Subject: Small indoor filming drone

Hello,

Our customers film inside shops, halls and homes, flying through doorways and close to people. We need a palm-sized, four-rotor camera drone of the 2-inch propeller class (50.8 mm), flown through video goggles, with its propellers guarded around the outside. We expect to sell 12,000 a year at a middle price, so cost matters, but not above flying well.

It should fit within 140 x 140 mm and 50 mm of height, and weigh no more than 130 g ready to fly. One charge should give 6.9 minutes of hover, at 37 W. Pilots also need thrust of twice the weight to catch a fast descent. It will be used from -10 to 40 °C.

The video set is settled. The camera body is 12.4 mm wide, 13.4 mm high and 16.5 mm long overall, with an 8.2 mm lens barrel and a 117.6 degree view. Its transmitter is 30 x 30 x 6 mm, with holes on a 25.5 mm square, and gives off 4 W. The pilot must be able to set the camera by hand anywhere from level to at least 25 degrees up, and it must stay there. No part of the aircraft may show in the picture, nor may propeller shake.

Batteries are charged off the aircraft, on chargers for two lithium polymer cells (7.4 V). Changing one should need bare hands only, and it must not be possible to connect it the wrong way round.

It will hit walls. After a bump at 1 m/s nothing should be broken, and the propellers should not have touched their guard. Customers must be able to replace propellers, guard and motors without soldering.

Regards,
Product manager, camera drones

**Design reasoning**

**Where the battery can go**

I start with weight, because power follows from it. I budget 108 g, but my piece-by-piece estimate comes nearer 115 g, so I size with 115 g. Each propeller then lifts 0.115 x 9.81 / 4 = 0.28 N in hover. Through a 50.8 mm disc that takes 2.1 W ideally, and about 4.2 W from a small propeller that is half efficient.

Two cells of 600 mAh hold 4.44 Wh, and 6.9 minutes at 37 W uses 4.26 Wh. That is nearly all of it, but bigger cells cost weight. I draw 600 mAh and note the thin reserve.

The pack comes out 19.4 mm wide and 72.5 mm long. With motors 61.5 mm apart, the discs reach to 30.75 - 25.4 = 5.35 mm from the centreline. Propellers above the frame would therefore cut into a pack lying on it. Either the pack goes underneath, where it takes the landings, or the propellers do. I hang the motors under a flat plate. The pack and camera get the clear top side, and thrust presses each hub onto its motor instead of pulling it off.

The electronics go in a hull between the propellers. The transmitter is 30 mm square. Set square to the aircraft, its corners would reach about 20 mm along the diagonals, and the hull's walls round them would stand in the discs, which begin at 43.5 - 25.4 = 18.1 mm. I turn it by 45 degrees, with a flight board of the same size above it. The hull becomes a diamond whose flats lie 16.8 mm from the centre at the top and draw in below.

**Motors and current**

I buy 1103 outrunners of 14,000 rpm per volt. They give 0.68 mN m per ampere, so 2.7 mN m lasting at 4 A and 5.4 mN m at the 8 A peak. Hover at 30,000 rpm takes 4.2 W / 3,140 rad/s = 1.34 mN m. Twice the weight takes 2.7 mN m at about 42,000 rpm, right at the lasting rating. The lower of the two ball bearings carries the 0.6 N of thrust at that point.

Four motors at their peak plus 1 A for video and controls make 33 A. The cells are rated 95 x 0.6 = 57 A, the fuse 40 A, and the three 15 A blades per pole 45 A.

**Plate and rings**

The plate is 2 mm aluminium 7075-T6, stamped. Carbon laminate would save about 5 g, but each plate would have to be cut out singly, and at 12,000 a year I prefer the die. I allow a 20 N knock on one motor. If the diagonal strut took it alone, at its narrowest 4.2 mm and 26 mm from the motor, the stress would be 20 x 26 / 2.8 = 190 MPa. The alloy yields near 500 MPa.

For the guard I compare deep ducts with a low band. Four ducts 20 mm deep with 1 mm walls weigh about 15 g. The four open octagonal rings I draw, 5 mm high, weigh about 6 g. Nine grams more would raise hover power by about 12 %, which the battery cannot give. The band wins, though it leaves the propellers open from above and below. A finger can reach the blades there. Bars to keep it out would have to stand about 4 mm apart, and at 1 mm thick they would cover a fifth of each disc, above and below, for which the battery has no power. So the motor controllers, which time themselves by back EMF, are to report a blade that stops, and the flight board is then to cut all four motors. That would spare a finger the later blows, not the first, so the manual must tell people to keep hands and faces away until the motors are disarmed.

The guard is moulded in unfilled PA6, so that it bends and springs back. Its inner flats stand 27 mm from each motor axis, 1.6 mm outside the disc. Four screws from below hold it to the hull.

**A camera held softly, yet set by hand**

Hover shakes the frame at 30,000 / 60 = 500 Hz. The camera pod, about 6 g, rides on four hollow silicone balls of roughly 1 N/mm each, so it bounces near 130 Hz, well below that.

The camera swings on two shoulder screws in a cradle. An O-ring under each head, 1 mm thick in a 0.8 mm gap, supplies the friction: about 65 mN m by estimate, against 40 mN m in a hard landing. A plain clamping screw would need a tool for every change of angle. A bar stops the camera at 30 degrees up, and two lugs stop it level.

**The pack is the switch**

A strap and a loose lead would be lighter, but the pilot would have to plug it in, and the lead could reach a propeller. I slide the pack in from the tail on two rails. Blade contacts meet at the end of the stroke and switch the aircraft on. A sprung tongue in the pack's roof hooks 0.8 mm behind a lip, and a thumb press lowers the hook 1.25 mm. A hump on the roof refuses the pack upside down, and a key under its tail refuses it backwards.

**Moulded parts, wires and order of work**

At this volume the housings are injection moulded. That asks for even walls, draft, and openings that face the way the tool opens. Hull, canopy and camera housing are PC-ABS. The dock that holds the pack is glass-filled PA6 for stiffness, and the pack's own housing is flame-retardant PC-ABS.

Three wires per motor run in a trough under the strut and end in a plug, reached through a window in the hull. Two 18 AWG leads carry the pack's current down through the plate. Thin coaxial leads serve the camera and antennas.

The hull is filled first: antennas, receiver, transmitter, then the flight board on rubber grommets. The plate closes it, and the motors are screwed on and plugged in. Camera pod, dock, contact board and canopy follow from above, guard and propellers from below. The supply leads are soldered at both ends, so changing the flight board is a workshop job.

**Against the email**

- Size: met as drawn, 125 x 125 x 44.5 mm. The wider guard brings it to about 134 mm, to be confirmed with the final gap.
- Mass: met by estimate as drawn, 108 g budgeted and about 115 g tallied, to be weighed. That leaves 15 g for the wider guard and bigger cells together; whether it is enough is open until the cells are sized.
- Video set: it fits, but the transmitter has under 0.2 mm a side in the hull, so the moulding must hold its size.
- Camera angle: met, level to 30 degrees. The holding friction is to be tested.
- Clear picture: met. With the camera level, the guard's front edge is about 82 degrees off the lens axis, and the view ends at 58.8. On a guard 134 mm wide the edge is still at least 70 degrees off.
- Propeller shake: to be tested.
- Hover, 6.9 minutes at 37 W: met on paper only, with 96 % of the charge used. It leaves no reserve, and a cold pack will give less, so at -10 °C it is missed. The pack needs bigger cells, sized by a discharge in that cold, and a larger housing, for this one is full; their weight adds to the 37 W. The 37 W also needs motors and controllers to be just over 50 % efficient: 16.8 W at the shafts from the 33 W that the video leaves. At the full 130 g it is 16.8 x (130 / 115)^1.5 = 20.2 W, or 61 %. To be tested.
- Thrust of twice the weight: met by calculation, to be tested. At 130 g it takes about 3 mN m a motor, over the lasting rating but well under the peak.
- 7.4 V chargers: not met yet. The pack's contacts need an adapter, which is still to be designed.
- Pack change: met, by bare hands and one way only.
- Close to people: open. The rings guard the propellers around the outside, as asked, but not from above or below, and bystanders don't read manuals. I have to ask the product manager whether that will do; if not, it takes bars and a battery that can carry them.
- Wall bump at 1 m/s: missed in part. A ring's flat gives about 3.4 N/mm by estimate, so the 1.6 mm gap absorbs only 4 mJ, or 0.3 m/s. Above that the blade tips brush the ring. A stiffer ring would pass the blow on to the hull, so the outer flats must stand further out instead, all but those beside the camera, whose chin comes down between them. At 130 g, 65 mJ takes √(2 x 65 / 3.4) = 6.2 mm, or a guard about 134 mm wide; larger rings bend more, and the flats that stay, 1.6 mm off the discs, lean in when a ring's front is pushed, so the rings' shape and the final gap have to be worked out. Whether anything breaks is to be tested.
- Repairs without soldering: met. A motor takes three screws and a plug, the guard four screws, and propellers push on.
- -10 to 40 °C: missed in hover time at -10 °C, the rest to be tested. The flight board needs the propellers' wash at full throttle, and the transmitter heats up when the aircraft stands still. How long it may stand switched on at 40 °C, or how far its power must drop until take-off, has to be worked out before release.
- 12,000 a year: the processes suit it. Price: not costed.

One more weak spot: only the fuse opens the pack in flight. Low voltage gives a warning, not a cut-off, because a cut-off would drop the aircraft. A cell drained too far can catch fire on the charger, so the adapter must refuse it.

**Blades in reach, rings too tight, cells too small**

The model that follows has neither the wider guard nor the bigger cells or adapter. All three hold up its release, and so do the answer on the open propellers, the limit on standing switched on at 40 °C, and the motors' cut-out, which isn't in the model yet either and must be tested.

design.py (build123d, millimetres) builds the pieces and their assembly, and ends with product, the parts list, where each made piece names the folder of its shop programs. Its other words: bodies: what moves as one, the first standing still; joins: how the copies of a body hold; joints: a tree, each at 0 in the pose drawn; after: joints that move first; holds_by: the pair that keeps a setting, or hand, or load; stops: copies that meet at the end of a range; cables: drawn only; order: each copy with the way it comes from, and how far; show: about six seconds of the product at work; comes_out: pulls right out; limbs: a latch, tab or flap that bends as part of its piece; yearly: how many are made in a year; spec: the ratings, loads, sizes and flows of such a product; drives: what moves each axis; balances: it walks, flies, swims or balances. Part 1 of 2:

FILE: design.py
"""2-inch pusher FPV quadcopter with a slide-in pack. The nose points to -y."""
import functools
import math

from build123d import *


# ---- Layout
ARM = 30.75  # motor axis from the middle, along x and along y
DIAGONAL = ARM * math.sqrt(2)
PLATE_Z, PLATE_T = 21, 2
DECK = PLATE_Z + PLATE_T
DRAFT, SHUT_OFF = 1, 3  # on walls, and where the halves of a mould meet in an opening
MOTORS = {"front left": (1, -1), "rear left": (1, 1), "rear right": (-1, 1), "front right": (-1, -1)}
WING_POST, FRONT_POST, REAR_POST = 27, -36.5, 30.5
POSTS = [(WING_POST, 0), (-WING_POST, 0), (0, FRONT_POST), (0, REAR_POST)]
TAIL_SCREW = (7.9, 41)
KEEL_SCREWS = [POSTS[2], *((side * TAIL_SCREW[0], TAIL_SCREW[1]) for side in (1, -1))]
PLATE_POSTS = [*POSTS[:2], *KEEL_SCREWS]  # the hull's posts that the plate is screwed to; the guard is screwed to POSTS
FRONT_DAMPER, REAR_DAMPER = (12.1, -53.6), (6.2, -35.3)
DAMPERS = [(side * x, y) for x, y in (FRONT_DAMPER, REAR_DAMPER) for side in (1, -1)]
M2_CLEAR, TAP_PILOT = 2.2, 1.35
INSERT_D, INSERT_L = 3, 3  # heat-set insert M2 x 3
SMALL_INSERT_D, SMALL_INSERT_L, SMALL_THREAD = 2.6, 2.5, 1.6  # heat-set insert M1.6 x 2.5
SHANK_D, SHANK_HEAD, SHANK_THREAD_L = 2, 4, 2  # shoulder screws M1.6 of the camera's pivots and of the stack
PIN, PIN_D, PIN_L, PIN_HOLES = (25.1, 2.3), 1.45, 0.9, (1.6, 1.8)  # pins that set hull and dock on the plate; the wider hole takes up their shrinkage
PINS = [(side * PIN[0], PIN[1]) for side in (1, -1)]

# ---- Motor 1103, from its mounting face down
MOTOR_PCD, MOTOR_THREAD, MOTOR_CLEAR = 6.6, 1.4, 1.6  # 3 x M1.4 on 6.6, the pattern of 11 mm motors
BASE_T, TUBE_D, TUBE_L = 1.6, 4.8, 7
STATOR_D, STATOR_TOP, STATOR_H, TEETH, POLES = 11, -3.8, 3, 9, 12
BELL_D, BELL_BORE, BELL_TOP, BELL_FLOOR, PROP_SEAT = 13, 12.3, -3.2, -7.9, -8.9
SHAFT_D, SHAFT_L = 1.5, 13.5
BEARING_D, BEARING_W, BEARING_TOP = 4, 2, -0.6  # 681X, 1.5 x 4 x 2

# ---- Propeller 2020, three blades
PROP_D, PROP_PITCH, BLADES = 50.8, 50.8, 3
HUB_D, HUB_H, HUB_BORE = 6.5, 5.3, SHAFT_D - 0.01  # the plain push-on bore that is sold for this shaft; it grips with about 35 mN m
BLADE_RISE = 4  # most height of a section
BLADE_NOSE, BLADE_TAIL, BLADE_CAMBER = 0.16, 0.1, 0.05  # leading and trailing edge, and camber as a share of the chord
BLADE_ROWS = [(2.2, 4.2, 1), (6, 5.6, 0.8), (10, 6.8, 0.65), (14, 7.6, 0.55), (18, 7.4, 0.48), (22, 6, 0.4), (PROP_D / 2 - 0.05, 2.6, 0.25)]  # radius, chord, thickness

# ---- Main plate, its left half
PAD = [(-3.3, -3.6), (-1.2, -4.7), (2.8, -4.3), (4.3, -2.8), (4.7, 1.4), (1.7, 5), (-1.6, 4.3)]  # about the front left motor
WING_EDGE = [(13.6, 9.9), (14.2, 8.4), (22, 4.7), (30.3, 3.3)]
FORK_X, FORK_Y, EAR_R = 8.4, -39.6, 3.2
STRUT_ROOT, PLATE_TAIL = (11.6, -43), (9.8, 43.8)
STRUT_WINDOW = [(11.3, 39.6), (26.2, 30.4), (11.3, 13.6)]
PLATE_WINDOWS = [[(3.6, -32.5), (3.6, -24.5), (7.6, -24.5), (7.6, -2), (-7.6, -2), (-7.6, -24.5), (-3.6, -24.5), (-3.6, -32.5)],  # the contact board passes on its leads
                 [(7.6, 2), (7.6, 24), (-7.6, 24), (-7.6, 2)],  # over the flight board's USB socket and boot button
                 [(7.6, 27.5), (7.6, 36.5), (4.2, 40.5), (-4.2, 40.5), (-7.6, 36.5), (-7.6, 27.5)]]  # over the receiver
WING_WINDOW, WINDOW_R = [(11.6, 5.6), (21.4, 1.6), (21.4, -1.6), (11.6, -5.6)], 1.5  # under the dock's wing
INSIDE_R = 0.8  # the corners of punch and die

# ---- Guard
GUARD_Z, RIB_Z, GUARD_TOP = 7.5, 11.2, 12.5
RING_IN, RING_CORNER = 27, 2.5  # inner flat from the motor axis; inner corner radius
RING_SECTION = [(0, GUARD_Z), (1.55, GUARD_Z), (1.75, 8.3), (3.9, 10.9), (4.75, RIB_Z), (4.45, GUARD_TOP), (3.25, GUARD_TOP), (0.1, 8.75)]  # outward, z
STUB_HALF, STUB_BEVEL, STUB_WALL, STUB_SEAT = 3.6, 0.9, 1.2, 10.5
STUB_NOSE, STUB_END, WEB_END = 44.4, 46.5, 49
KEEL_Z = 13.7  # where the hull sits on the guard
SIDE_LOBE, END_LOBE = 23.4, 26
HORN_ROWS = [(22.4, DECK), (32.2, DECK), (36.4, 17.3), (38, 16.1)]  # radius, top
SIDE_ARM = [(SIDE_LOBE + 0.2, 33), (30, 23.9), (36.4, 17.3), (41.4, 13.9), (STUB_END, GUARD_TOP)]
FRONT_ARM = [(END_LOBE + 0.2, 19.6), (40.3, 19.6), (44, 14.8), (STUB_END, GUARD_TOP)]
REAR_ARM = [(END_LOBE + 0.2, KEEL_Z), (44.5, KEEL_Z), (STUB_END, GUARD_TOP)]
SEAM = [(29.6, KEEL_Z), (34.5, 11.9), (37.3, 19.9)]
SEAM_GAP = 0.2

# ---- Hull
HULL_Z, HULL_WALL, HULL_DRAFT = 3.4, 1.1, 2
HULL_PLAN = [(4.2, -END_LOBE), (6.7, -17.1), (17.1, -6.7), (SIDE_LOBE, -4.5)]
KEEL_HALF, TAIL_Y = 3.8, 47
TAIL_PLAN = [(4.2, 24), (5.7, 28), (5.7, 32), (10.5, 39.5), (10.5, 42.6), (8.6, 44.6), (8.6, TAIL_Y)]
TAIL_ROOM = [(3.1, END_LOBE - 4), (3.1, 24), (4.6, 28), (4.6, 32.3), (5.3, 33.4), (5.3, 42), (6.2, 43.1), (7.6, 43.8), (7.6, TAIL_Y - 2)]
FOOT_ROOT, FOOT_HALVES, SOLE_H, SOLE_STEP = 15.5, (4.5, 3.6), 0.5, 0.7
NOTCH_H, NOTCH_IN = 0.45, 2.4  # in the belly's edge, under the vents
HORN_HALF, POST_D = 3.35, 5.4
TROUGH_HALF, TROUGH_Z, TROUGH_END, TROUGH_FLOOR, TROUGH_WALL = 2.3, 18.8, 37, 1, 0.9
TROUGH_ROOT, TROUGH_MOUTH, TROUGH_SLIT = 18, 27, (25, 33, 0.4)  # from root to mouth one side is open, where the wires come in from their plug
VENTS = [(17.4, 1.3), (14.1, 1.9), (10.6, 1.9)]  # middle in y, width
VENT_Z, VENT_H = 7.7, 1.3
WINDOW, WINDOW_Z = [(13.9, TROUGH_HALF), (16.2, 12.7), (19.4, 9.5), (19.4, TROUGH_HALF)], 14  # for a motor's plug: along and beside its diagonal
USB_SHELL, USB_DEPTH, USB_BODY = (8.9, 3.2), 7.3, (12.35, 6.5)  # USB-C: the receptacle, and the largest body of a plug
VIDEO_PORT_TURN = 135  # the video module's socket looks out under the rear right propeller
ANTENNA_X, ANTENNA_Z, ANTENNA_D, ANTENNA_L = 5.7, 16.6, 3.4, 13.5
SEAT_D, SEAT_L = 5.5, 3.4  # the tubes behind the tail that the antennas are glued in
ANTENNA_SEATS = [Location((side * ANTENNA_X, TAIL_Y, ANTENNA_Z), (-90, 0, 0)) for side in (1, -1)]
WHIP_D, WHIP_L, WHIP_STEM = 1.6, 31, 9  # the receiver's antenna, a quarter wave at 2.44 GHz

# ---- Stack of video module and flight board, set as a diamond
STACK_SIDE, STACK_HOLES, STACK_TURN = 30, 25.5, 45  # whoop pattern 25.5 x 25.5
STACK_R = STACK_HOLES / math.sqrt(2)
VIDEO_Z, VIDEO_T, VIDEO_SHIELD, STANDOFF_H, STANDOFF_BORE = 4.9, 1.2, 1.6, 7, 3.5
GROMMET_D, GROMMET_NECK, GROMMET_LOW, GROMMET_HIGH = 4.2, 3, 1.5, 1.3
STACK_SHANK = 3.5  # the screw seats on its standoff and squeezes the grommet by 0.3
BOARD_T = 1
STANDOFF_TOP = VIDEO_Z + VIDEO_T + STANDOFF_H
BOARD_Z = STANDOFF_TOP + GROMMET_LOW
BOARD_TOP = BOARD_Z + BOARD_T
SOCKET, SOCKET_OFF, SOCKET_PITCH = (7.2, 5.2, 3.2), 5.8, 2  # motor sockets, at the board's edges behind the hull's windows
SOCKET_OUT = (STACK_SIDE - SOCKET[1]) / 2
MOTOR_PLUG, PLUG_IN = (6, 7, 2.6), 4.2
USB_Y, USB_HIGH, BOOT_Y = 13.2, 7.5, 7.9  # the flight board's socket stands upright behind the collar, under the pack
VIDEO_SOCKET, RECEIVER_SOCKET = (1.9, 1.9, 180), (-4.7, -4.9, 270)  # under the board: place and turn
LEAD_PADS, LEAD_HOLE, LEAD_RING = [(-6.2, -11.7), (-11.7, -6.2)], 2.1, 3.3  # plus, minus
MODULE_LEAD, MODULE_ANTENNA = (0, 11.5), (11.8, 3)  # where the six wires are soldered to the module, and its antenna's plug
COAX_PLUG, COAX_SEAT, MODULE_COAX = (4.4, 2.2, 4.5), 1.2, (-3, -11.5)  # the camera's lead has a plug at each end

# ---- Dock
COLLAR_HALF, COLLAR_FRONT, COLLAR_REAR, COLLAR_TOP, COLLAR_WALL = 13.3, -7, 6.4, 41.9, 1.2
TUNNEL_HALF, TUNNEL_TOP, RAIL_TOP = 9.85, 40.55, 24.2
HOOD_Y, HOOD_TOP, LIP_Z = 0.3, 44.5, 42.3
HOOD_BASE = [(6, HOOD_Y), (7.7, 1), (8.1, 4), (7.6, COLLAR_REAR)]
HOOD_CROWN = [(3.4, 2.9), (4.1, 3.3), (4.3, 4.6), (4.1, COLLAR_REAR - 0.1)]
WING_BASE = [(13, 8.8), (22, 4.8), (30.6, 3.4), (32.1, 2.5)]
WING_CROWN = [(13, 4.6), (22, 3.6), (29.9, 2.8), (30.8, 2)]
WING_ROOT_Z, WING_SLOPE, WING_SEAT, WING_BORE = 28.6, 9.5, 24, 4.2
RAIL_END, RAIL_HALF, RAMP, FLARE = 43, 8.3, (3, 0.35), 0.7  # ramps and flares lead the pack's nose in
RAIL_ROOT = (13.1, 8.7)  # the front and rear rails spread into the wings' roots here
PILLAR, PILLAR_D, PILLAR_BORE, PILLAR_TOP, PILLAR_CONE = (7.2, -29), 4.8, 2.4, 35, 0.5
PILLARS = [(side * PILLAR[0], PILLAR[1]) for side in (1, -1)]
CONTACT_Y, CONTACT_W, CONTACT_H = -24.5, 17.4, 12.3  # rear face and size of the contact board
BLADE_Z, BLADE_PITCH, BLADE_WAYS, BLADE_BODY = 31.2, 2.5, 6, (14.8, 5.4)  # three blades a pole
LEAD_D, LEAD_X, LEAD_Z = 2, 2.5, 26.4  # 18 AWG, and where it enters the contact board

# ---- Canopy
CANOPY_HALF, CANOPY_TOP, CANOPY_BEVEL, CANOPY_WALL, CANOPY_DRAFT = 11.2, 41.4, 1.9, 0.95, 0.7
KNEE_Y, NOSE_SLOPE, BROW_Y, MOUTH_HALF = -29.5, 8, -49.8, 8.5
CHEEK, CHEEK_LEAN, CHEEK_SWEEP = (8.8, -57.3, 30), 34, 42
STRIP_IN, STRIP_OUT, STRIP_RISE = 3.5, 7.9, 0.35
BROW_BEVEL, BROW_SLIT = (1.2, 0.4), (8.1, 0.6, 4.5)  # length and depth; place, width and length
DAMPER_NOTCH = (-40.6, 29.8)
SIDE_CUT = [(-29, DECK), (-27.5, 24.6), (-24, 28), (COLLAR_FRONT, 28.5)]

# ---- Camera pod; the case's x is across, y up, z along the lens
LENS_AT, TILT = (0, -58.7, 31.9), 30
PIVOT_UP, PIVOT_BACK = 2.9, -16.75
CASE_HALF, CASE_WALL, CASE_FRONT, CASE_CHIN, STOP_R = 7.4, 1.1, -3.4, -10.6, 2.3
CASE_BACK = PIVOT_BACK - STOP_R
CAMERA_W, CAMERA_H, CAMERA_L, BARREL_D, BODY_FRONT, BODY_BACK = 12.4, 13.4, 16.5, 8.2, -7.5, -13.5
BEZEL_SCREW, BEZEL_SEAT, LUG_IN = (-8.2, -5.2), 6.5, 2.3
CLIP_Y, CLIP_OUT, CLIP_T, CLIP_TIP = (2.2, 4.4), CASE_HALF - CASE_WALL - 0.1, CASE_WALL, BODY_FRONT + 0.2  # a clip on each side keeps the bezel's upper end shut
CLIP_CATCH, CLIP_BARB, CLIP_PLAY = -6.3, 0.5, 0.15  # its barb catches in a window of the case, behind the canopy's cheek
CHEEK_T, EAR_Z, EAR_T, CRADLE_Z = 1, 27, 1, 24
RING_CORD, RING_GAP = 1, 0.8  # an O-ring under each pivot screw's head presses the cheek on the case with 20 N
STOP_LUG = (0.9, 1.4, -9.5, -7.5)  # lands on the cheek when the camera is level: how far it stands out, height, from and to along the lens
CAMERA_COAX = (4.5, -15.1)  # the socket on the camera's rear block
DAMPER_D, DAMPER_NECK, KNOB_D, DAMPER_WALL = 6, 3, 4.5, 0.5
POD = Plane(LENS_AT, x_dir=(1, 0, 0), z_dir=(0, -math.cos(math.radians(TILT)), math.sin(math.radians(TILT))))
PIVOT = POD.from_local_coords((0, PIVOT_UP, PIVOT_BACK))
STOP_APEX = PIVOT.Y + STOP_R, PIVOT.Z - STOP_R * math.tan(math.radians(TILT / 2))  # the foot of the face that stops the camera fully up

# ---- Pack
PACK_HALF, PACK_FRONT, PACK_REAR, PACK_Z, PACK_TOP = 9.7, -23.2, 49.3, RAIL_TOP, 40.25
PACK_WALL, PACK_ROOF, PACK_BEVEL, PACK_DRAFT = 1, 1.2, 0.7, 0.5
NOSE_BEVEL, NOSE_BEVEL_END = 1.3, 3  # the upper edges, where they pass under the canopy
TONGUE_HALF, TONGUE_SLIT, TONGUE_TIP, TONGUE_ROOT, TONGUE_TOP, TONGUE_T, HOOK_TOP = 3.2, 1, 2.6, 19.5, 42.1, 1.6, 43.1
HOOK_Y, LATCH_SWING = COLLAR_REAR - COLLAR_WALL - 0.3, 5  # the hook catches by 0.8, and the swing lowers it by 1.25
HOOK_UNDERCUT = 0.2  # on hook and lip, 11 degrees: a pull draws them together
ROOT_PAD = (17.2, 26)  # the roof is as thick as the latch here
SHIELD, SHIELD_R, SHIELD_Y = (15, 12.5, 0.3), 1.5, -5  # under the latch's tip, sunk flush in the roof so that the cells have room to swell
SHOULDER_Y, SHOULDER_TOP, BUTTON_TOP = COLLAR_REAR + 0.4, 43.2, 44.1
CELL, CELL_Y, TAB_X, TAPE_T = (16.8, 61.5, 6.4), -14, 5, 0.05
TAB_T, TAB_FOLD = 0.15, 2.7  # the cells' tabs, and each leg of their fold
VOLTS, MOTOR_AMPS, VIDEO_AMPS = 7.4, 8, 1  # a motor at full throttle; video and controls together
BURST_AMPS = len(MOTORS) * MOTOR_AMPS + VIDEO_AMPS
PACK_BOARD_Y, PACK_BOARD_W, PACK_BOARD_H = -17.5, 16.8, 13.4
LID_TOP, PACK_RIB, PORT_HALF = PACK_Z + 1, 1.3, BLADE_BODY[0] / 2 + 0.7
SKIRT, FLANGE_TOP, BEAD_W, BEAD_H, DIRECTOR_H = 0.55, PACK_Z + 0.5, 0.35, 0.15, 0.28  # the lid's flange lies in a rebate; its ridge melts down to a bead on the ledge
PACK_KEY, KEY_Y = (8, 1.2, 1), PACK_REAR - 2.1  # under the tail: width, length, height, and its middle
CELL_Z = LID_TOP + TAPE_T
TAB_Z = [CELL_Z + (k + 0.5) * CELL[2] for k in range(2)]
LEG_Z, BALANCE_Z, BALANCE_BODY, BALANCE_PITCH = 31.9, 26.9, (4.6, 2.4), 2  # the blade socket's legs, and the charger's small socket

BOTTOM = (Align.CENTER, Align.CENTER, Align.MIN)
TOP = (Align.CENTER, Align.CENTER, Align.MAX)


def tan(degrees):
    return math.tan(math.radians(degrees))


def level(z):
    return Plane.XY.offset(z)


def across(y):
    """The plane at y, with x to the right and z up."""
    return Plane.XZ.offset(-y)


def both(half):
    """A whole outline from its half on +x."""
    return [*half, *((-x, y) for x, y in reversed(half) if x)]


def flanks(half):
    """A whole outline from its half on +y."""
    return [*((x, -y) for x, y in half), *reversed(half)]


def oblong(x0, x1, y0, y1):
    return [(x0, y0), (x1, y0), (x1, y1), (x0, y1)]


def outline(plane, points, inset=0):
    """A sketch through points on a plane, drawn in by inset."""
    area = sum(a[0] * b[1] - b[0] * a[1] for a, b in zip(points, [*points[1:], points[0]]))
    with BuildSketch(plane) as sketch:
        Polygon(*(points if area > 0 else points[::-1]), align=None)
        if inset:
            offset(amount=-inset, kind=Kind.INTERSECTION)
    return sketch.sketch


def drafted(points, z0, z1, angle=DRAFT, inset=0):
    """An outline at z0, extruded to z1; its walls lean in by angle."""
    way = 1 if z1 > z0 else -1
    with BuildPart() as block:
        extrude(outline(level(z0), points, inset), abs(z1 - z0), dir=(0, 0, way))
        draft([f for f in block.faces() if abs(f.normal_at().Z) < 0.5], Plane((0, 0, z0), z_dir=(0, 0, way)), angle)
    return block.part


def peg(d, z0, z1, angle=DRAFT / 2):
    """A round boss or core pin, d across at z0 and narrower toward z1."""
    with BuildPart() as pin:
        with BuildSketch(Plane.XZ):
            Polygon((0, z0), (d / 2, z0), (d / 2 - abs(z1 - z0) * tan(angle), z1), (0, z1), align=None)
        revolve(axis=Axis.Z)
    return pin.part


def set_pin(z, way):
    """A pin with a lead-in that stands up (1) or down (-1) from a face at z."""
    with BuildPart() as pin:
        with BuildSketch(Plane.XZ):
            Polygon((0, z), (PIN_D / 2, z), (PIN_D / 2, z + way * (PIN_L - 0.3)), (PIN_D / 2 - 0.3, z + way * PIN_L), (0, z + way * PIN_L), align=None)
        revolve(axis=Axis.Z)
    return pin.part


def diagonal(points, sx=1, sy=1):
    """Points along and beside a motor's diagonal, as x and y; beside is toward the wing."""
    return [(sx * (along + beside) / math.sqrt(2), sy * (along - beside) / math.sqrt(2)) for along, beside in points]


def arm(rows, z0, half, lean, curved=False):
    """An arm along x through rows of (radius, top), with bevelled shoulders; lean is its sides' draft."""
    def section(r, top):
        wide = half - (top - STUB_BEVEL - z0) * tan(lean)
        return outline(Plane.YZ.offset(r), both([(half, z0), (wide, top - STUB_BEVEL), (wide - STUB_BEVEL, top)]))
    with BuildPart() as body:
        loft([section(*row) for row in rows], ruled=not curved)
    return body.part


# ================================================================ frame

def plate_half():
    pad = [(ARM + x, -ARM + y) for x, y in PAD]
    front = [*pad, *((x, -y) for x, y in WING_EDGE)]
    return [(FORK_X, FORK_Y), (FORK_X, FRONT_DAMPER[1] + 3), (FRONT_DAMPER[0] - 2, FRONT_DAMPER[1]), (STRUT_ROOT[0], FRONT_DAMPER[1]), STRUT_ROOT, *front, *((x, -y) for x, y in reversed(front)), PLATE_TAIL]


def motor_place(sx, sy):
    """A motor's mounting face; its x points out along the diagonal."""
    return Location((sx * ARM, sy * ARM, PLATE_Z), (0, 0, math.degrees(math.atan2(sy, sx))))


def plate_holes():
    """Each diameter of the plate's holes with its places, the motor screws first."""
    screws = [(motor_place(*m) * Rot(0, 0, 120 * k) * Pos(MOTOR_PCD / 2, 0)).position for m in MOTORS.values() for k in range(3)]
    holes = {MOTOR_CLEAR: [(p.X, p.Y) for p in screws], M2_CLEAR: [*PLATE_POSTS, *PILLARS, *((sx * ARM, sy * ARM) for sx, sy in MOTORS.values())], DAMPER_NECK: DAMPERS}
    return [*holes.items(), *((d, [place]) for d, place in zip(PIN_HOLES, PINS))]


@functools.cache
def make_plate():
    with BuildPart() as plate:
        with BuildSketch() as blank:
            Polygon(*both(plate_half()), align=None)
            with Locations(*DAMPERS[:2]):
                Circle(EAR_R)
            fillet([v for v in blank.vertices() if v.Y > FRONT_DAMPER[1] + 0.1], INSIDE_R)
        extrude(amount=PLATE_T)
        with BuildSketch() as windows:
            for sx, sy in MOTORS.values():
                add(outline(Plane.XY, [(sx * x, sy * y) for x, y in STRUT_WINDOW]))
            fillet(windows.vertices(), INSIDE_R)
        extrude(amount=PLATE_T, mode=Mode.SUBTRACT)
        with BuildSketch() as windows:
            for window in (*PLATE_WINDOWS, WING_WINDOW, [(-x, y) for x, y in WING_WINDOW]):
                add(outline(Plane.XY, window))
            fillet(windows.vertices(), WINDOW_R)
        extrude(amount=PLATE_T, mode=Mode.SUBTRACT)
        for d, places in plate_holes():
            with Locations(*places):
                Hole(d / 2)
    return plate.part


def ring_corners():
    """The inner foot of the rear left ring, from the rear stub round to the side stub."""
    r = RING_IN / math.cos(math.pi / 8)
    corners = [(ARM + r * math.cos(math.radians(22.5 + 45 * k)), ARM + r * math.sin(math.radians(22.5 + 45 * k))) for k in (2, 1, 0, -1)]
    meet = RING_IN * math.sqrt(2)
    return [(-8, meet - 8), *corners, (meet - 8, -8)]


def guard_channel(start, ceiling):
    """The hollow under a stub; ceiling gives its rise beyond the screw's seat."""
    half = STUB_HALF - STUB_WALL
    with BuildPart() as channel:
        add(drafted(oblong(start + STUB_WALL, STUB_NOSE - STUB_WALL, -half, half), GUARD_Z, DECK))
        extrude(outline(Plane.XZ, [(start, 0), (start, STUB_SEAT), *ceiling, (STUB_NOSE, ceiling[-1][1]), (STUB_NOSE, 0)]), 5, both=True, mode=Mode.INTERSECT)
    return channel.part


def guard_stub(rows, seat, ceiling, curved=False):
    """One of the four stubs that reach in under the hull, along x."""
    start = rows[0][0]
    with BuildPart() as stub:
        add(arm(rows, GUARD_Z, STUB_HALF, DRAFT, curved))
        extrude(outline(Plane.XZ, [(STUB_NOSE, GUARD_Z), (STUB_END, RIB_Z), (WEB_END, RIB_Z), (WEB_END, GUARD_Z)]), 5, both=True, mode=Mode.SUBTRACT)
        extrude(outline(Plane.XZ, [(20, GUARD_Z), (start, GUARD_Z), (start + (40 - GUARD_Z) * tan(DRAFT), 40), (20, 40)]), 5, both=True, mode=Mode.SUBTRACT)
        if seat:
            extrude(outline(Plane.XZ, [(20, KEEL_Z), *seat, (seat[-1][0], 40), (20, 40)]), 5, both=True, mode=Mode.SUBTRACT)
        extrude(outline(level(RIB_Z), flanks([(STUB_END - 1.5, 1), (WEB_END, 5)])), GUARD_TOP - RIB_Z)  # web between two rings
    return stub.part, guard_channel(start, ceiling)


def guard_ring():
    """The rear left ring."""
    with BuildPart() as ring:
        with BuildLine() as path:
            FilletPolyline(*ring_corners(), radius=RING_CORNER)
        sweep(outline(Plane(ring_corners()[0], x_dir=(-1, 1, 0), z_dir=(1, 1, 0)), RING_SECTION), path.line)
        split(bisect_by=Plane.YZ)
        split(bisect_by=Plane.XZ, keep=Keep.BOTTOM)
    return ring.part


def guard_stubs():
    """Each stub and its channel, by its angle about z."""
    side = guard_stub(SIDE_ARM, SEAM, [(36.2, STUB_SEAT), (38, 14.6), (41, 12.7), (43.5, 11.8)], curved=True)
    front = guard_stub(FRONT_ARM, [(39.7, KEEL_Z), (39.95, 25)], [(41, STUB_SEAT), (41.2, 16.2), (43.5, 13.5)])
    rear = guard_stub(REAR_ARM, None, [(REAR_POST + 3.5, STUB_SEAT), (REAR_POST + 4, KEEL_Z - STUB_WALL)])
    return {0: side, 180: side, -90: front, 90: rear}


@functools.cache
def make_guard():
    ring, stubs = guard_ring(), guard_stubs()
    with BuildPart() as guard:
        for turn, (stub, _) in stubs.items():
            add([Rot(0, 0, turn) * ring, Rot(0, 0, turn) * stub])
        add([Rot(0, 0, turn) * channel for turn, (_, channel) in stubs.items()], mode=Mode.SUBTRACT)
        with Locations(*POSTS):
            Hole(M2_CLEAR / 2)
    return guard.part


def hull_plan():
    return both([*HULL_PLAN, *((x, -y) for x, y in reversed(HULL_PLAN))])


@functools.cache
def hull_tub(wall=0):
    """The diamond-shaped tub between the propellers, or with wall the room in it."""
    with BuildPart() as tub:
        add(drafted(hull_plan(), PLATE_Z, HULL_Z + wall, HULL_DRAFT, wall))
        chamfer(tub.edges().group_by(Axis.Z)[0], 0.3 if wall else 1)
    return tub.part


def hull_horn():
    """The side horn that carries the wing screw and meets the guard's stub, along x."""
    seam = [(SEAM[0][0] + 0.2, KEEL_Z), (SEAM[1][0] - SEAM_GAP, SEAM[1][1] + 0.2), (SEAM[2][0] - SEAM_GAP, SEAM[2][1])]
    tip = WING_EDGE[-1][0] + SEAM_GAP
    with BuildPart() as horn:
        add(arm(HORN_ROWS, 11, HORN_HALF, -DRAFT))
        extrude(outline(Plane.XZ, [(20, KEEL_Z), *seam, (seam[-1][0], 25), (tip, 25), (tip, PLATE_Z), (20, PLATE_Z)]), 5, both=True, mode=Mode.INTERSECT)
        add(drafted(flanks([(SIDE_LOBE - 1, 4.3), (WING_POST + 0.6, 4), (WING_POST + 2, 3)]), PLATE_Z, KEEL_Z))
        with BuildPart(mode=Mode.SUBTRACT):  # cored from below
            add(drafted(oblong(WING_POST + 2.8, 33.4, -2.3, 2.3), 11, DECK))
            extrude(outline(Plane.XZ, [(25, 10), (25, 19.8), (33, 19.8), (35, 17), (35, 10)]), 5, both=True, mode=Mode.INTERSECT)
    return horn.part


def hull_rooms():
    """The hollows of the front keel, the tail and the horns' roots."""
    inner = KEEL_HALF - HULL_WALL
    return [drafted(oblong(-inner, inner, FRONT_POST + POST_D / 2, -END_LOBE + 3), PLATE_Z, KEEL_Z + HULL_WALL),
            drafted(both(TAIL_ROOM), PLATE_Z, KEEL_Z + HULL_WALL),
            *(drafted(oblong(side * 20, side * (WING_POST - POST_D / 2), -3.1, 3.1), PLATE_Z, KEEL_Z + HULL_WALL) for side in (1, -1))]


def hull_windows():
    """The openings under the wings, through which the motors are plugged in."""
    return [drafted(diagonal(WINDOW, sx, sy), PLATE_Z, WINDOW_Z, SHUT_OFF) for sx, sy in MOTORS.values()]


def hull_video_port():
    """The notch in the belly for the video module's socket and, outside it, for a plug's body."""
    edge, shell, body = STACK_SIDE / 2, USB_SHELL[0] / 2 + 0.5, USB_BODY[0] / 2 + 0.5
    with BuildPart() as notch:
        with Locations(Rot(0, 0, VIDEO_PORT_TURN)):
            add(drafted(oblong(edge - USB_DEPTH - 0.5, edge, -shell, shell), HULL_Z - 1, VIDEO_Z, SHUT_OFF))
            add(drafted(oblong(edge - 0.6, edge + 3, -body, body), HULL_Z - 1, VIDEO_Z + (USB_BODY[1] - USB_SHELL[1]) / 2 + 0.3, SHUT_OFF))
    return notch.part


def hull_trough(sx, sy):
    """A motor's wires lie between the trough and the strut; pressed down, its free end lets them in from the side."""
    inner, (slit_from, slit_to, slit) = TROUGH_HALF - TROUGH_WALL, TROUGH_SLIT
    channel = [(TROUGH_ROOT, -inner), (TROUGH_END + 1, -inner), (TROUGH_END + 1, inner), (TROUGH_MOUTH + 1, inner), (TROUGH_MOUTH - 1, TROUGH_HALF + 1), (TROUGH_ROOT, TROUGH_HALF + 1)]
    with BuildPart() as trough:
        extrude(outline(level(TROUGH_Z), diagonal(oblong(16, TROUGH_END, -TROUGH_HALF, TROUGH_HALF), sx, sy)), PLATE_Z - TROUGH_Z)
        extrude(outline(level(TROUGH_Z + TROUGH_FLOOR), diagonal(channel, sx, sy)), 2, mode=Mode.SUBTRACT)
        extrude(outline(level(PLATE_Z - slit), diagonal(oblong(slit_from, slit_to, -TROUGH_HALF - 1, TROUGH_HALF + 1), sx, sy)), 1, mode=Mode.SUBTRACT)
    return trough.part


def hull_ports():
    """Openings that the side cores form, by the way these draw."""
    def vents(side, ends):
        with BuildPart() as slots:
            for y, wide in VENTS:
                for end in ends:
                    extrude(outline(Plane.YZ.offset(side * 20), oblong(end * y - wide / 2, end * y + wide / 2, VENT_Z - VENT_H / 2, VENT_Z + VENT_H / 2)), -side * 17)
        return slots.part
    with BuildPart() as rear:
        with Locations(*ANTENNA_SEATS):
            add(peg(ANTENNA_D + 0.15, SEAT_L, -2.6))
    return {"+X": vents(1, (1, -1)), "-X": vents(-1, (-1,)), "+Y": rear.part}


def hull_notches():
    """A shallow notch in the belly's edge under each of the inner vents."""
    (x0, y0), (x1, y1) = HULL_PLAN[1:3]
    with BuildPart() as notches:
        for sx, sy in ((1, 1), (1, -1), (-1, -1)):
            for y, wide in VENTS[1:]:
                x = x0 + (x1 - x0) * (-y - y0) / (y1 - y0)
                with Locations(Location((sx * x, sy * y, HULL_Z), (0, 0, 45 * sx * sy))):
                    Box(2 * NOTCH_IN, wide * math.sqrt(2), NOTCH_H, align=BOTTOM)
    return notches.part


def hull_foot(end):
    """A foot along x, with a stepped sole."""
    plan = flanks([(FOOT_ROOT, FOOT_HALVES[0]), (end, FOOT_HALVES[1])])
    with BuildPart() as foot:
        add(drafted(plan, HULL_Z + 1, SOLE_H, 5))
        add(drafted(plan, SOLE_H, 0, 10, SOLE_STEP + 0.3))
    return foot.part


@functools.cache
def make_hull():
    with BuildPart() as hull:
        add(hull_tub())
        with PolarLocations(0, 2):
            add(hull_horn())
            add(hull_foot(SIDE_LOBE - 0.8))
        with PolarLocations(0, 2, 90):
            add(hull_foot(END_LOBE - 1.1))
        add(drafted(oblong(-KEEL_HALF, KEEL_HALF, FORK_Y, -END_LOBE + 1), PLATE_Z, KEEL_Z))
        add(drafted(both(TAIL_PLAN), PLATE_Z, KEEL_Z))
        with Locations(*ANTENNA_SEATS):
            add(peg(SEAT_D, -0.5, SEAT_L))
        add([hull_trough(*motor) for motor in MOTORS.values()])
        add([hull_tub(HULL_WALL), *hull_rooms()], mode=Mode.SUBTRACT)
        add([*hull_windows(), hull_video_port()], mode=Mode.SUBTRACT)
        with Locations(*PINS):
            add(set_pin(PLATE_Z, 1))
        with Locations((0, REAR_POST)):
            add(peg(POST_D + 0.2, KEEL_Z + 0.5, (KEEL_Z + PLATE_Z) / 2, DRAFT))
        with PolarLocations(STACK_R, 4):  # bosses of the stack
            add(peg(4.8, HULL_Z + 0.5, VIDEO_Z))
            with Locations((0, 0, VIDEO_Z)):
                CounterSinkHole(SMALL_INSERT_D / 2, SMALL_INSERT_D / 2 + 0.3, SMALL_INSERT_L, 90)
            add(peg(SMALL_THREAD + 0.3, VIDEO_Z, 1.4), mode=Mode.SUBTRACT)
        with PolarLocations(0, 2, 90):
            add(drafted(oblong(STACK_R + 2.6, END_LOBE - 2.4, -2.4, 2.4), HULL_Z + HULL_WALL, HULL_WALL + SOLE_H, 5), mode=Mode.SUBTRACT)
        with BuildSketch(level(HULL_Z)):  # cooling slots under the video module
            with Locations(Rot(0, 0, STACK_TURN)):
                with GridLocations(3.6, 1, 7, 1):
                    SlotOverall(12, 2, rotation=90)
        extrude(amount=HULL_WALL, mode=Mode.SUBTRACT)
        with Locations(*((x, y, PLATE_Z) for x, y in PLATE_POSTS), *(Location((x, y, KEEL_Z), (180, 0, 0)) for x, y in POSTS)):  # seats of the inserts
            CounterSinkHole(INSERT_D / 2, INSERT_D / 2 + 0.3, INSERT_L, 90)
            add(peg(M2_CLEAR + 0.2, -INSERT_L, (KEEL_Z - PLATE_Z) / 2, 5), mode=Mode.SUBTRACT)
        add(hull_notches(), mode=Mode.SUBTRACT)
        add(list(hull_ports().values()), mode=Mode.SUBTRACT)
    return hull.part


def dock_wing():
    crown = Plane((WING_CROWN[0][0], 0, WING_ROOT_Z), x_dir=(1, 0, -tan(WING_SLOPE)), z_dir=(tan(WING_SLOPE), 0, 1))
    with BuildPart() as wing:
        loft([outline(level(DECK), flanks(WING_BASE)), outline(crown, flanks([(x - WING_CROWN[0][0], y) for x, y in WING_CROWN]))], ruled=True)
        add(drafted(oblong(12, 16.9, -3.3, 3.3), WING_ROOT_Z + 1, RAIL_TOP, 3), mode=Mode.SUBTRACT)  # pocket at the root
        add(drafted(flanks([(18, 4.6), (23.7, 3)]), DECK, 25.7, 12), mode=Mode.SUBTRACT)  # cored from below
        with Locations((WING_POST, 0)):
            add(peg(WING_BORE + 0.1, WING_ROOT_Z, WING_SEAT), mode=Mode.SUBTRACT)
            Hole(M2_CLEAR / 2)
    return wing.part


def dock_room():
    """What the core forms inside the collar, up through the floor."""
    inner = COLLAR_HALF - COLLAR_WALL
    with BuildPart() as room:
        add(drafted(oblong(-inner, inner, COLLAR_FRONT + COLLAR_WALL, COLLAR_REAR - COLLAR_WALL + 0.15), DECK, TUNNEL_TOP, DRAFT / 2))
        add(drafted(oblong(-TUNNEL_HALF - 0.2, TUNNEL_HALF + 0.2, 0, COLLAR_REAR + 1), DECK, TUNNEL_TOP, DRAFT / 2))
        add(dock_mouth(), mode=Mode.SUBTRACT)
        for side in (1, -1):  # wider toward the floor, so that the shut-off beside each cheek leans; the cheek's edge is flared
            loft([outline(level(z), [(side * x, COLLAR_FRONT + COLLAR_WALL + back - FLARE), (side * edge, COLLAR_FRONT + COLLAR_WALL + back - FLARE), (side * (edge + FLARE), COLLAR_FRONT + COLLAR_WALL + back),
                                     (side * (edge + FLARE), 1), (side * x, 1)])
                  for z, x, edge, back in ((DECK, TUNNEL_HALF - 0.8, TUNNEL_HALF + 0.4, 0), (TUNNEL_TOP, TUNNEL_HALF + 0.1, TUNNEL_HALF + 0.2, (TUNNEL_TOP - DECK) * tan(DRAFT / 2)))], ruled=True)
    return room.part


def dock_mouth():
    """The open front and top of the collar, which the cavity forms."""
    with BuildPart() as mouth:
        add(drafted(oblong(-TUNNEL_HALF - 0.2, TUNNEL_HALF + 0.2, COLLAR_FRONT - 1, 2), COLLAR_TOP, DECK, DRAFT / 2))
        extrude(outline(Plane.YZ, [(-9, DECK), (HOOD_Y - 1, DECK), (HOOD_Y, COLLAR_TOP), (-9, COLLAR_TOP)]), 12, both=True, mode=Mode.INTERSECT)
    return mouth.part


def dock_lip():
    """The gap under the hood's lip that the latch passes."""
    with BuildPart() as gap:
        extrude(outline(level(TUNNEL_TOP), oblong(-TONGUE_HALF - 0.4, TONGUE_HALF + 0.4, COLLAR_REAR - COLLAR_WALL - 1, COLLAR_REAR + 1)), LIP_Z - TUNNEL_TOP)
    return gap.part


@functools.cache
def make_dock():
    px, py = PILLAR
    slot = (CONTACT_Y - BOARD_T - 0.2, CONTACT_Y + 0.1)
    with BuildPart() as dock:
        add(drafted(oblong(-COLLAR_HALF, COLLAR_HALF, COLLAR_FRONT - 0.15, COLLAR_REAR + 0.15), DECK, COLLAR_TOP, DRAFT / 2))
        chamfer(dock.edges().group_by(Axis.Z)[-1].filter_by(Axis.Y), 0.35)
        add(dock_mouth(), mode=Mode.SUBTRACT)
        loft([outline(level(COLLAR_TOP), both(HOOD_BASE)), outline(level(HOOD_TOP), both(HOOD_CROWN))], ruled=True)
        with PolarLocations(0, 2):
            add(dock_wing())
        with BuildSketch(level(DECK)):  # the rails that the pack slides on
            Polygon(*both([(TUNNEL_HALF, py), (TUNNEL_HALF, -RAIL_ROOT[1] - 1), *flanks([RAIL_ROOT]), (RAIL_HALF, 13), (RAIL_HALF, 37.6), (5.4, 39.6), (5.4, RAIL_END)]), align=None)
            for y0, y1, half in ((py - 1, slot[0] - 0.1, 4.4), (-21.5, -4.5, 6), (COLLAR_REAR - 1, 25, USB_BODY[0] / 2 + 0.3), (27.5, 36.2, 5.6)):
                with Locations((0, (y0 + y1) / 2)):
                    RectangleRounded(2 * half, y1 - y0, 1, mode=Mode.SUBTRACT)
        extrude(amount=RAIL_TOP - DECK)
        add(dock_room(), mode=Mode.SUBTRACT)
        for y, (long, deep) in ((HOOD_Y - 0.9, RAMP), (RAIL_END, (0.6, 0.3))):  # ramps where the rails begin
            extrude(outline(Plane.YZ, [(y - long, RAIL_TOP), (y, RAIL_TOP - deep), (y, RAIL_TOP)]), TUNNEL_HALF, both=True, mode=Mode.SUBTRACT)
        with Locations(*PINS):
            add(set_pin(DECK, -1))
        lip = COLLAR_REAR - COLLAR_WALL
        loft([outline(level(TUNNEL_TOP), oblong(-6.4, 6.4, 1.4, lip + 0.02)), outline(level(COLLAR_TOP - 0.3), oblong(-6.2, 6.2, 1.6, lip + 0.01)),
              outline(level(HOOD_TOP - 1), oblong(-3.7, 3.7, 3.4, lip))], ruled=True, mode=Mode.SUBTRACT)  # room for the latch's hook
        add(dock_lip(), mode=Mode.SUBTRACT)
        extrude(outline(Plane.YZ, [(lip - HOOK_UNDERCUT, LIP_Z), (lip + 0.1, LIP_Z), (lip + 0.1, LIP_Z + 1), (lip, LIP_Z + 1)]), TONGUE_HALF + 0.2, both=True)
        for side in (1, -1):  # pillars for the canopy and posts for the contact board
            post = [(7.7, slot[1]), (CONTACT_W / 2 + 0.15, slot[1]), (CONTACT_W / 2 + 0.15, slot[0]), (7.7, slot[0]), (7.7, py), (TUNNEL_HALF - 0.02, py), (TUNNEL_HALF - 0.02, PACK_FRONT), (7.7, PACK_FRONT)]
            add(drafted([(side * x, y) for x, y in post], RAIL_TOP, PILLAR_TOP, DRAFT / 2))
            with Locations((side * px, py)):
                add(peg(PILLAR_D, DECK, PILLAR_TOP))
                add(peg(PILLAR_BORE, DECK, PILLAR_TOP), mode=Mode.SUBTRACT)
                add(peg(PILLAR_BORE + 2 * PILLAR_CONE, PILLAR_TOP, PILLAR_TOP - 2 * PILLAR_CONE, 45), mode=Mode.SUBTRACT)  # centres the canopy's boss
    return dock.part


def canopy_drop(y):
    return max(KNEE_Y - y, 0) * tan(NOSE_SLOPE)


def canopy_section(y, side_wall=0, roof=0):
    top, bevel = CANOPY_TOP - canopy_drop(y) - roof, CANOPY_BEVEL + 0.42 * side_wall - roof
    wide = CANOPY_HALF - side_wall - (top - bevel - DECK) * tan(CANOPY_DRAFT)
    return outline(across(y), both([(CANOPY_HALF - side_wall, DECK), (wide, top - bevel), (wide - bevel, top)]))


@functools.cache
def canopy_body(wall=0):
    """The canopy's skin, or with wall the room under it."""
    with BuildPart() as body:
        loft([canopy_section(y, wall, wall) for y in (-62, KNEE_Y, HOOD_Y - 0.2 + wall)], ruled=True)
        for side in (1, -1):
            cheek = Plane((side * CHEEK[0], *CHEEK[1:]), z_dir=(side * tan(CHEEK_SWEEP), -1, tan(CHEEK_LEAN)))
            split(bisect_by=cheek.offset(-wall), keep=Keep.BOTTOM)
    return body.part


def canopy_mouth():
    """The opening for the camera."""
    return drafted(oblong(-MOUTH_HALF - 0.2, MOUTH_HALF + 0.2, -70, BROW_Y), CANOPY_TOP - 2, DECK)


def canopy_hem():
    """The lower edge of the sides, from the nose back: over the dampers, down to the plate, up to the collar."""
    (notch_y, notch_z), rear = DAMPER_NOTCH, COLLAR_FRONT - 0.25
    return [(-70, notch_z), (notch_y, notch_z), (notch_y + 0.3, DECK), *SIDE_CUT[:-1], (rear - 0.35, SIDE_CUT[-1][1]), (rear + 0.1, CANOPY_TOP - CANOPY_WALL), (12, CANOPY_TOP - CANOPY_WALL)]  # the rear edge leans 2 degrees


@functools.cache
def make_canopy():
    px, py = PILLAR
    def strip(y, rise):
        top = CANOPY_TOP - canopy_drop(y)
        return outline(across(y), [(STRIP_IN - 0.6, top - 0.3), (STRIP_OUT + 0.6, top - 0.3), (STRIP_OUT - 0.3, top + rise), (STRIP_IN + 0.3, top + rise)])
    with BuildPart() as canopy:
        add(canopy_body())
        panel = loft([strip(BROW_Y + BROW_BEVEL[0], 0.1), strip(KNEE_Y, STRIP_RISE), strip(HOOD_Y - 0.2, STRIP_RISE)], ruled=True)
        mirror(panel, Plane.YZ)
        add(canopy_body(CANOPY_WALL), mode=Mode.SUBTRACT)
        loft([canopy_section(COLLAR_FRONT - 1.6, CANOPY_WALL + 0.1, CANOPY_WALL), canopy_section(COLLAR_FRONT, CANOPY_WALL - 0.45, CANOPY_WALL)], ruled=True, mode=Mode.SUBTRACT)  # flared for the pack's nose
        add(canopy_mouth(), mode=Mode.SUBTRACT)
        on_roof = lambda y, sunk: (y, CANOPY_TOP - canopy_drop(y) - sunk)
        extrude(outline(Plane.YZ, [on_roof(BROW_Y - 0.3, BROW_BEVEL[1]), on_roof(BROW_Y + BROW_BEVEL[0] + 0.6, -0.2), on_roof(BROW_Y - 0.3, -1)]), MOUTH_HALF + 0.1, both=True, mode=Mode.SUBTRACT)
        for side in (1, -1):  # a slit runs back from each corner of the brow
            extrude(outline(Plane.YZ.offset(side * BROW_SLIT[0]), [on_roof(BROW_Y - 0.3, 0.45), on_roof(BROW_Y + BROW_SLIT[2], 0.15), on_roof(BROW_Y + BROW_SLIT[2], -1), on_roof(BROW_Y - 0.3, -1)]),
                    BROW_SLIT[1] / 2, both=True, mode=Mode.SUBTRACT)
        extrude(outline(Plane.YZ, [(-70, 0), *canopy_hem(), (12, 0)]), 15, both=True, mode=Mode.SUBTRACT)
        with Locations(*((side * (TUNNEL_HALF + 1.9), COLLAR_FRONT + 4.9, CANOPY_TOP) for side in (1, -1))):  # the tongue between the collar's rails
            Box(4, 10, 6, mode=Mode.SUBTRACT)
        with BuildSketch(level(CANOPY_TOP - 2)):  # vents
            with Locations((0, -13.5)):
                RectangleRounded(3.2, 10, 0.4)
            with Locations((STRIP_OUT + 0.1, -11.2), (-STRIP_OUT - 0.1, -11.2)):
                RectangleRounded(1.1, 12.6, 0.3)
        extrude(amount=3, mode=Mode.SUBTRACT)
        roof = CANOPY_TOP - CANOPY_WALL + 0.3
        for side in (1, -1):  # screw bosses, and ribs that keep the contact board down
            add(drafted(oblong(side * px - 0.5, side * px + 0.5, py, CONTACT_Y + 0.3), roof, RAIL_TOP + CONTACT_H + 0.35, DRAFT / 2))
            with Locations((side * px, py)):
                add(peg(3.5, roof, PILLAR_TOP))
                add(peg(PILLAR_BORE + 2 * PILLAR_CONE, PILLAR_TOP, PILLAR_TOP - PILLAR_CONE, 45))
                add(peg(TAP_PILOT + 0.04, PILLAR_TOP - PILLAR_CONE, roof - 0.8), mode=Mode.SUBTRACT)
                add(peg(TAP_PILOT + 0.5, PILLAR_TOP - PILLAR_CONE, PILLAR_TOP, 45), mode=Mode.SUBTRACT)
    return canopy.part

# ================================================================ camera pod

@functools.cache
def make_cradle():
    apex = STOP_APEX
    top, outer = EAR_Z + EAR_T, CASE_HALF + CHEEK_T
    lean = apex[0] + (top - apex[1]) * tan(TILT)
    with BuildPart() as cradle:
        with BuildSketch(Plane.YZ.offset(CASE_HALF)):  # cheek
            Polygon((FRONT_DAMPER[1] - 1.5, top), (FRONT_DAMPER[1] - 1.2, EAR_Z - 1.5), (PIVOT.Y - 3, CRADLE_Z), (apex[0] + 1.4, CRADLE_Z), (lean + 1, top), align=None)
        extrude(amount=CHEEK_T)
        extrude(outline(level(top), [(CASE_HALF, FRONT_DAMPER[1] - 0.6), (CASE_HALF, FRONT_DAMPER[1] - 1.6), (CASE_HALF + 0.4, FRONT_DAMPER[1] - 1.6)]), CRADLE_Z - top, mode=Mode.SUBTRACT)  # leads the case in
        with BuildSketch(level(EAR_Z)):  # ears
            with Locations(FRONT_DAMPER, REAR_DAMPER):
                Circle(DAMPER_D / 2 - 0.1)
            add(outline(Plane.XY, [(outer, FRONT_DAMPER[1] - 1.4), (FRONT_DAMPER[0] - 0.5, FRONT_DAMPER[1] - 2.7), (FRONT_DAMPER[0] + 0.5, FRONT_DAMPER[1] + 2.7), (CASE_HALF, FRONT_DAMPER[1] + 6.5)]))
            add(outline(Plane.XY, [(2, lean + 0.3), (outer, lean + 0.3), (REAR_DAMPER[0] + 2.7, REAR_DAMPER[1]), (REAR_DAMPER[0] - 2.7, REAR_DAMPER[1])]))
            with Locations(FRONT_DAMPER, REAR_DAMPER):
                Circle(DAMPER_NECK / 2, mode=Mode.SUBTRACT)
        extrude(amount=EAR_T)
        # the bar whose leaning face stops the camera fully up
        extrude(outline(Plane.YZ, [(apex[0] + 0.4, CRADLE_Z), (apex[0] + 1.4, CRADLE_Z), (lean + 1, top), (lean, top), (apex[0] + 0.2, apex[1] + 0.2 / tan(TILT))]), CASE_HALF)
        with Locations(Location((CASE_HALF, PIVOT.Y, PIVOT.Z), (0, 90, 0))):
            Cylinder(SHANK_D / 2 + 0.03, CHEEK_T, align=BOTTOM, mode=Mode.SUBTRACT)
        with Locations((0, lean, top)):  # way for the camera's lead
            Box(3.6, 4, 1, align=TOP, mode=Mode.SUBTRACT)
        mirror(about=Plane.YZ)
    return cradle.part


def case_room():
    """The inside of the camera case."""
    wide, high = CASE_HALF - CASE_WALL, CAMERA_H / 2 + 0.1
    floor = CASE_BACK + CASE_WALL
    with BuildPart() as room:
        add(drafted(oblong(-wide - 0.05, wide + 0.05, -high - 0.15, high + 0.15), CASE_FRONT, floor, DRAFT / 2))
        extrude(outline(Plane.YZ, [(-8, 0), (-8, -13.2), (-1.1, floor), (4.8, floor), (8, floor + 3.2), (8, 0)]), 8, both=True, mode=Mode.INTERSECT)
        add(drafted(oblong(-5.5, 5.5, CASE_CHIN + CASE_WALL, -5), CASE_FRONT, BODY_FRONT + 0.2, DRAFT / 2))
        for side in (1, -1):  # bosses of the tilt screws, which stop the camera in a crash
            add(drafted(oblong(side * 3.4, side * 8, PIVOT_UP - 2.4, PIVOT_UP + 2.4), floor - 0.5, BODY_BACK - 0.3, DRAFT / 2), mode=Mode.SUBTRACT)
    return room.part


def case_holes():
    """The cross holes and the clip's window on +x."""
    with BuildPart() as holes:
        extrude(outline(Plane.YZ.offset(CASE_HALF), oblong(CLIP_Y[0] - CLIP_PLAY, CLIP_Y[1] + CLIP_PLAY, CLIP_TIP, CLIP_CATCH + CLIP_PLAY)), CLIP_OUT - CASE_HALF)
        with Locations(Location((CASE_HALF, PIVOT_UP, PIVOT_BACK), (0, -90, 0))):
            Cylinder(SMALL_INSERT_D / 2, SMALL_INSERT_L, align=BOTTOM)
            add([peg(SMALL_INSERT_D + 0.5, 0, 0.5, 45), peg(SMALL_THREAD + 0.2, 0, SMALL_INSERT_L + 0.6)])
        with Locations(Location((CASE_HALF, *BEZEL_SCREW), (0, -90, 0))):
            Cylinder(1.3, CASE_HALF - BEZEL_SEAT, align=BOTTOM)
            Cylinder(0.7, CASE_HALF - 5.3, align=BOTTOM)
    return holes.part


@functools.cache
def make_camera_case():
    high = CAMERA_H / 2 + 0.1 + CASE_WALL
    with BuildPart() as case:
        with BuildSketch(Plane.YZ):
            Polygon((high + 0.6, CASE_FRONT), (CASE_CHIN, CASE_FRONT), (CASE_CHIN + 0.1, -7.4), (-high - 0.15, -9.4), (-high - 0.05, -14.5), (-1.5, CASE_BACK), (5.2, CASE_BACK), (high + 0.05, -16.5), (high + 0.15, -5), align=None)
        extrude(amount=CASE_HALF, both=True)
        add(case_room(), mode=Mode.SUBTRACT)
        add([case_holes(), case_holes().mirror(Plane.YZ)], mode=Mode.SUBTRACT)
        wide, (seat, middle) = COAX_PLUG[0] / 2 + 0.6, CAMERA_COAX
        add(drafted(oblong(-wide, wide, seat, high + 2), CASE_BACK, middle + COAX_PLUG[1] / 2 + 0.3, SHUT_OFF), mode=Mode.SUBTRACT)  # open over the camera's socket
        out, tall, back, front = STOP_LUG
        foot = PIVOT_UP + EAR_Z + EAR_T - PIVOT.Z
        for side in (1, -1):
            extrude(outline(Plane.YZ.offset(side * CASE_HALF), oblong(foot, foot + tall, back, front)), side * out)
            loft([outline(level(z), [(side * (CASE_HALF - cut), CASE_CHIN), (side * CASE_HALF, CASE_CHIN + cut), (side * CASE_HALF, CASE_CHIN)])
                  for z, cut in ((CASE_FRONT - 1, 0.02), (-9.4, 2.4))], mode=Mode.SUBTRACT)  # the chin's corners clear the guard's rings
    return case.part


def bezel_notches():
    """The pry notches in the sides."""
    with BuildPart() as notches:
        with Locations(*((side * CASE_HALF, y, CASE_FRONT) for side in (1, -1) for y in (-3.6, 2.4))):
            Box(0.8, 1, 1.2, align=BOTTOM)
    return notches.part


def bezel_holes():
    with BuildPart() as holes:
        with Locations(Location((5.5, *BEZEL_SCREW), (0, -90, 0))):
            Cylinder(0.5, 4, align=BOTTOM)
    return holes.part


def bezel_clip(root):
    """The clip on +x, with its lead-in."""
    crest = CLIP_OUT + CLIP_BARB
    with BuildPart() as clip:
        add(drafted(oblong(CLIP_OUT - CLIP_T, CASE_HALF, *CLIP_Y), root, CLIP_TIP, DRAFT / 2))
        extrude(outline(Plane.XZ, [(0, root), (CLIP_OUT, root), (CLIP_OUT, CLIP_CATCH), (crest, CLIP_CATCH), (crest, CLIP_CATCH - 0.15), (CLIP_OUT - 0.05, CLIP_TIP), (0, CLIP_TIP)]), 10, both=True, mode=Mode.INTERSECT)
    return clip.part


@functools.cache
def make_bezel():
    face, brow = -1, CAMERA_H / 2 + 1.7
    with BuildPart() as bezel:
        extrude(outline(Plane.YZ, [(CASE_CHIN, CASE_FRONT), (CASE_CHIN + 0.2, -2.7), (-7.2, face), (5.8, face), (brow - 0.2, -2.7), (brow, CASE_FRONT)]), CASE_HALF, both=True)
        extrude(outline(Plane.XZ, both([(CASE_HALF, CASE_FRONT), (CASE_HALF - 0.05, -1.9), (CASE_HALF - 0.9, face)])), 12, both=True, mode=Mode.INTERSECT)
        with BuildSketch():
            with Locations((0, (brow + CASE_CHIN) / 2)):
                RectangleRounded(2 * CASE_HALF, brow - CASE_CHIN, 1.2)
        extrude(amount=CASE_FRONT, mode=Mode.INTERSECT)
        with Locations((0, 0, face)):
            Cone(5.7, BARREL_D / 2 + 0.4, -face, align=BOTTOM)  # lens ring
        for y, way, half in ((CASE_CHIN, 1, 2.6), (brow, -1, 2.9)):  # notches in the upper and lower edge
            extrude(outline(Plane.XY, both([(half + 1.2, y - way * 0.1), (half, y + way * 0.8)])), CASE_FRONT, mode=Mode.SUBTRACT)
        with BuildSketch(level(-2.3)):  # corner pockets
            with Locations(*((side * 5.2, y) for side in (1, -1) for y in (-9.3, 8.4))):
                Rectangle(1.4, 4.4)
        extrude(amount=3, mode=Mode.SUBTRACT)
        add(bezel_notches(), mode=Mode.SUBTRACT)
        add(drafted(oblong(-6, 6, -5.2, 5.2), CASE_FRONT, face - CASE_WALL, 5), mode=Mode.SUBTRACT)
        Hole(BARREL_D / 2 + 0.1)
        for side in (1, -1):  # lugs for the side screws
            add(drafted(oblong(side * LUG_IN, side * 5.4, CASE_CHIN + CASE_WALL + 0.1, -6.9), CASE_FRONT, BODY_FRONT + 0.5, DRAFT / 2))
        for y0, y1 in ((5.4, 6.7), (-6.7, -5.4)):  # ribs that the foam pad presses the camera against
            add(drafted(oblong(-2, 2, y0, y1), CASE_FRONT, BODY_FRONT, DRAFT / 2))
        clip = bezel_clip(face - CASE_WALL)
        add([clip, clip.mirror(Plane.YZ)])
        add([bezel_holes(), bezel_holes().mirror(Plane.YZ)], mode=Mode.SUBTRACT)
    return bezel.part


@functools.cache
def make_damper():
    """A hollow ball of 30 Shore A."""
    neck, knob, high, wall = DAMPER_NECK / 2, KNOB_D / 2, EAR_Z - DECK, DAMPER_WALL
    top = high + EAR_T
    with BuildPart() as damper:
        with BuildSketch(Plane.XZ):
            with BuildLine():
                Polyline((knob, high), (neck, high), (neck, top), (knob, top), (knob, top + 0.5), (knob - 0.5, top + 0.9), (0.5, top + 0.9), (0.4, top + 3), (0, top + 3), (0, high - wall), (knob - 0.3, high - wall))
                ThreePointArc((knob - 0.3, high - wall), (DAMPER_D / 2 - wall, high / 2), (knob - 0.3, wall))
                Polyline((knob - 0.3, wall), (neck - wall, wall), (neck - wall, -PLATE_T - 1), (neck + 0.1, -PLATE_T - 1), (knob, -PLATE_T - 0.5), (knob, -PLATE_T), (neck, -PLATE_T), (neck, 0), (knob, 0))
                ThreePointArc((knob, 0), (DAMPER_D / 2, high / 2), (knob, high))
            make_face()
        revolve(axis=Axis.Z)
    return damper.part


@functools.cache
def make_grommet():
    flange, neck, bore = GROMMET_D / 2, GROMMET_NECK / 2, SHANK_D / 2
    with BuildPart() as grommet:
        with BuildSketch(Plane.XZ):
            Polygon((bore, -GROMMET_LOW), (flange, -GROMMET_LOW), (flange, 0), (neck, 0), (neck, BOARD_T), (flange, BOARD_T), (flange, BOARD_T + 0.6), (flange - 0.4, BOARD_T + GROMMET_HIGH), (bore, BOARD_T + GROMMET_HIGH), align=None)
        revolve(axis=Axis.Z)
    return grommet.part


# ================================================================ propellers, bought

def blade_section(r, chord, thick, hand):
    """A cambered aerofoil at true pitch, flattened toward the hub; it is thickest about a quarter of the chord behind its leading edge."""
    angle = min(math.atan(PROP_PITCH / (2 * math.pi * r)), math.asin(min(BLADE_RISE / chord, 0.8)))
    plane = Plane((r, 0, -HUB_H / 2), x_dir=(0, hand * math.cos(angle), math.sin(angle)), z_dir=(hand, 0, 0))
    half, camber = chord / 2, BLADE_CAMBER * chord * 4 / 3
    with BuildSketch(plane) as section:
        with BuildLine():
            for side in (1, -1):
                Bezier((half, side * BLADE_NOSE / 2), (0.8 * half, camber + side * 0.85 * thick), (-0.2 * half, camber + side * 0.3 * thick), (-half, side * BLADE_TAIL / 2))
            for end, edge in ((half, BLADE_NOSE), (-half, BLADE_TAIL)):
                Line((end, -edge / 2), (end, edge / 2))
        make_face()
    return section.sketch


@functools.cache
def propeller(hand):
    """Hand 1 turns anticlockwise seen from above. The hub's seat lies at z = 0."""
    with BuildPart() as blade:
        loft([blade_section(*row, hand) for row in BLADE_ROWS])
    with BuildPart() as prop:
        with BuildSketch(Plane.XZ):
            Polygon((HUB_BORE / 2 + 0.3, 0), (HUB_BORE / 2, -0.3), (HUB_BORE / 2, -HUB_H), (HUB_D / 2 - 0.3, -HUB_H), (HUB_D / 2 - 0.05, -HUB_H + 0.3), (HUB_D / 2, -HUB_H / 2), (HUB_D / 2 - 0.05, 0), align=None)
        revolve(axis=Axis.Z)
        with PolarLocations(0, BLADES):
            add(blade.part)
    return prop.part


def make_propeller_ccw():
    return propeller(1)


def make_propeller_cw():
    return propeller(-1)
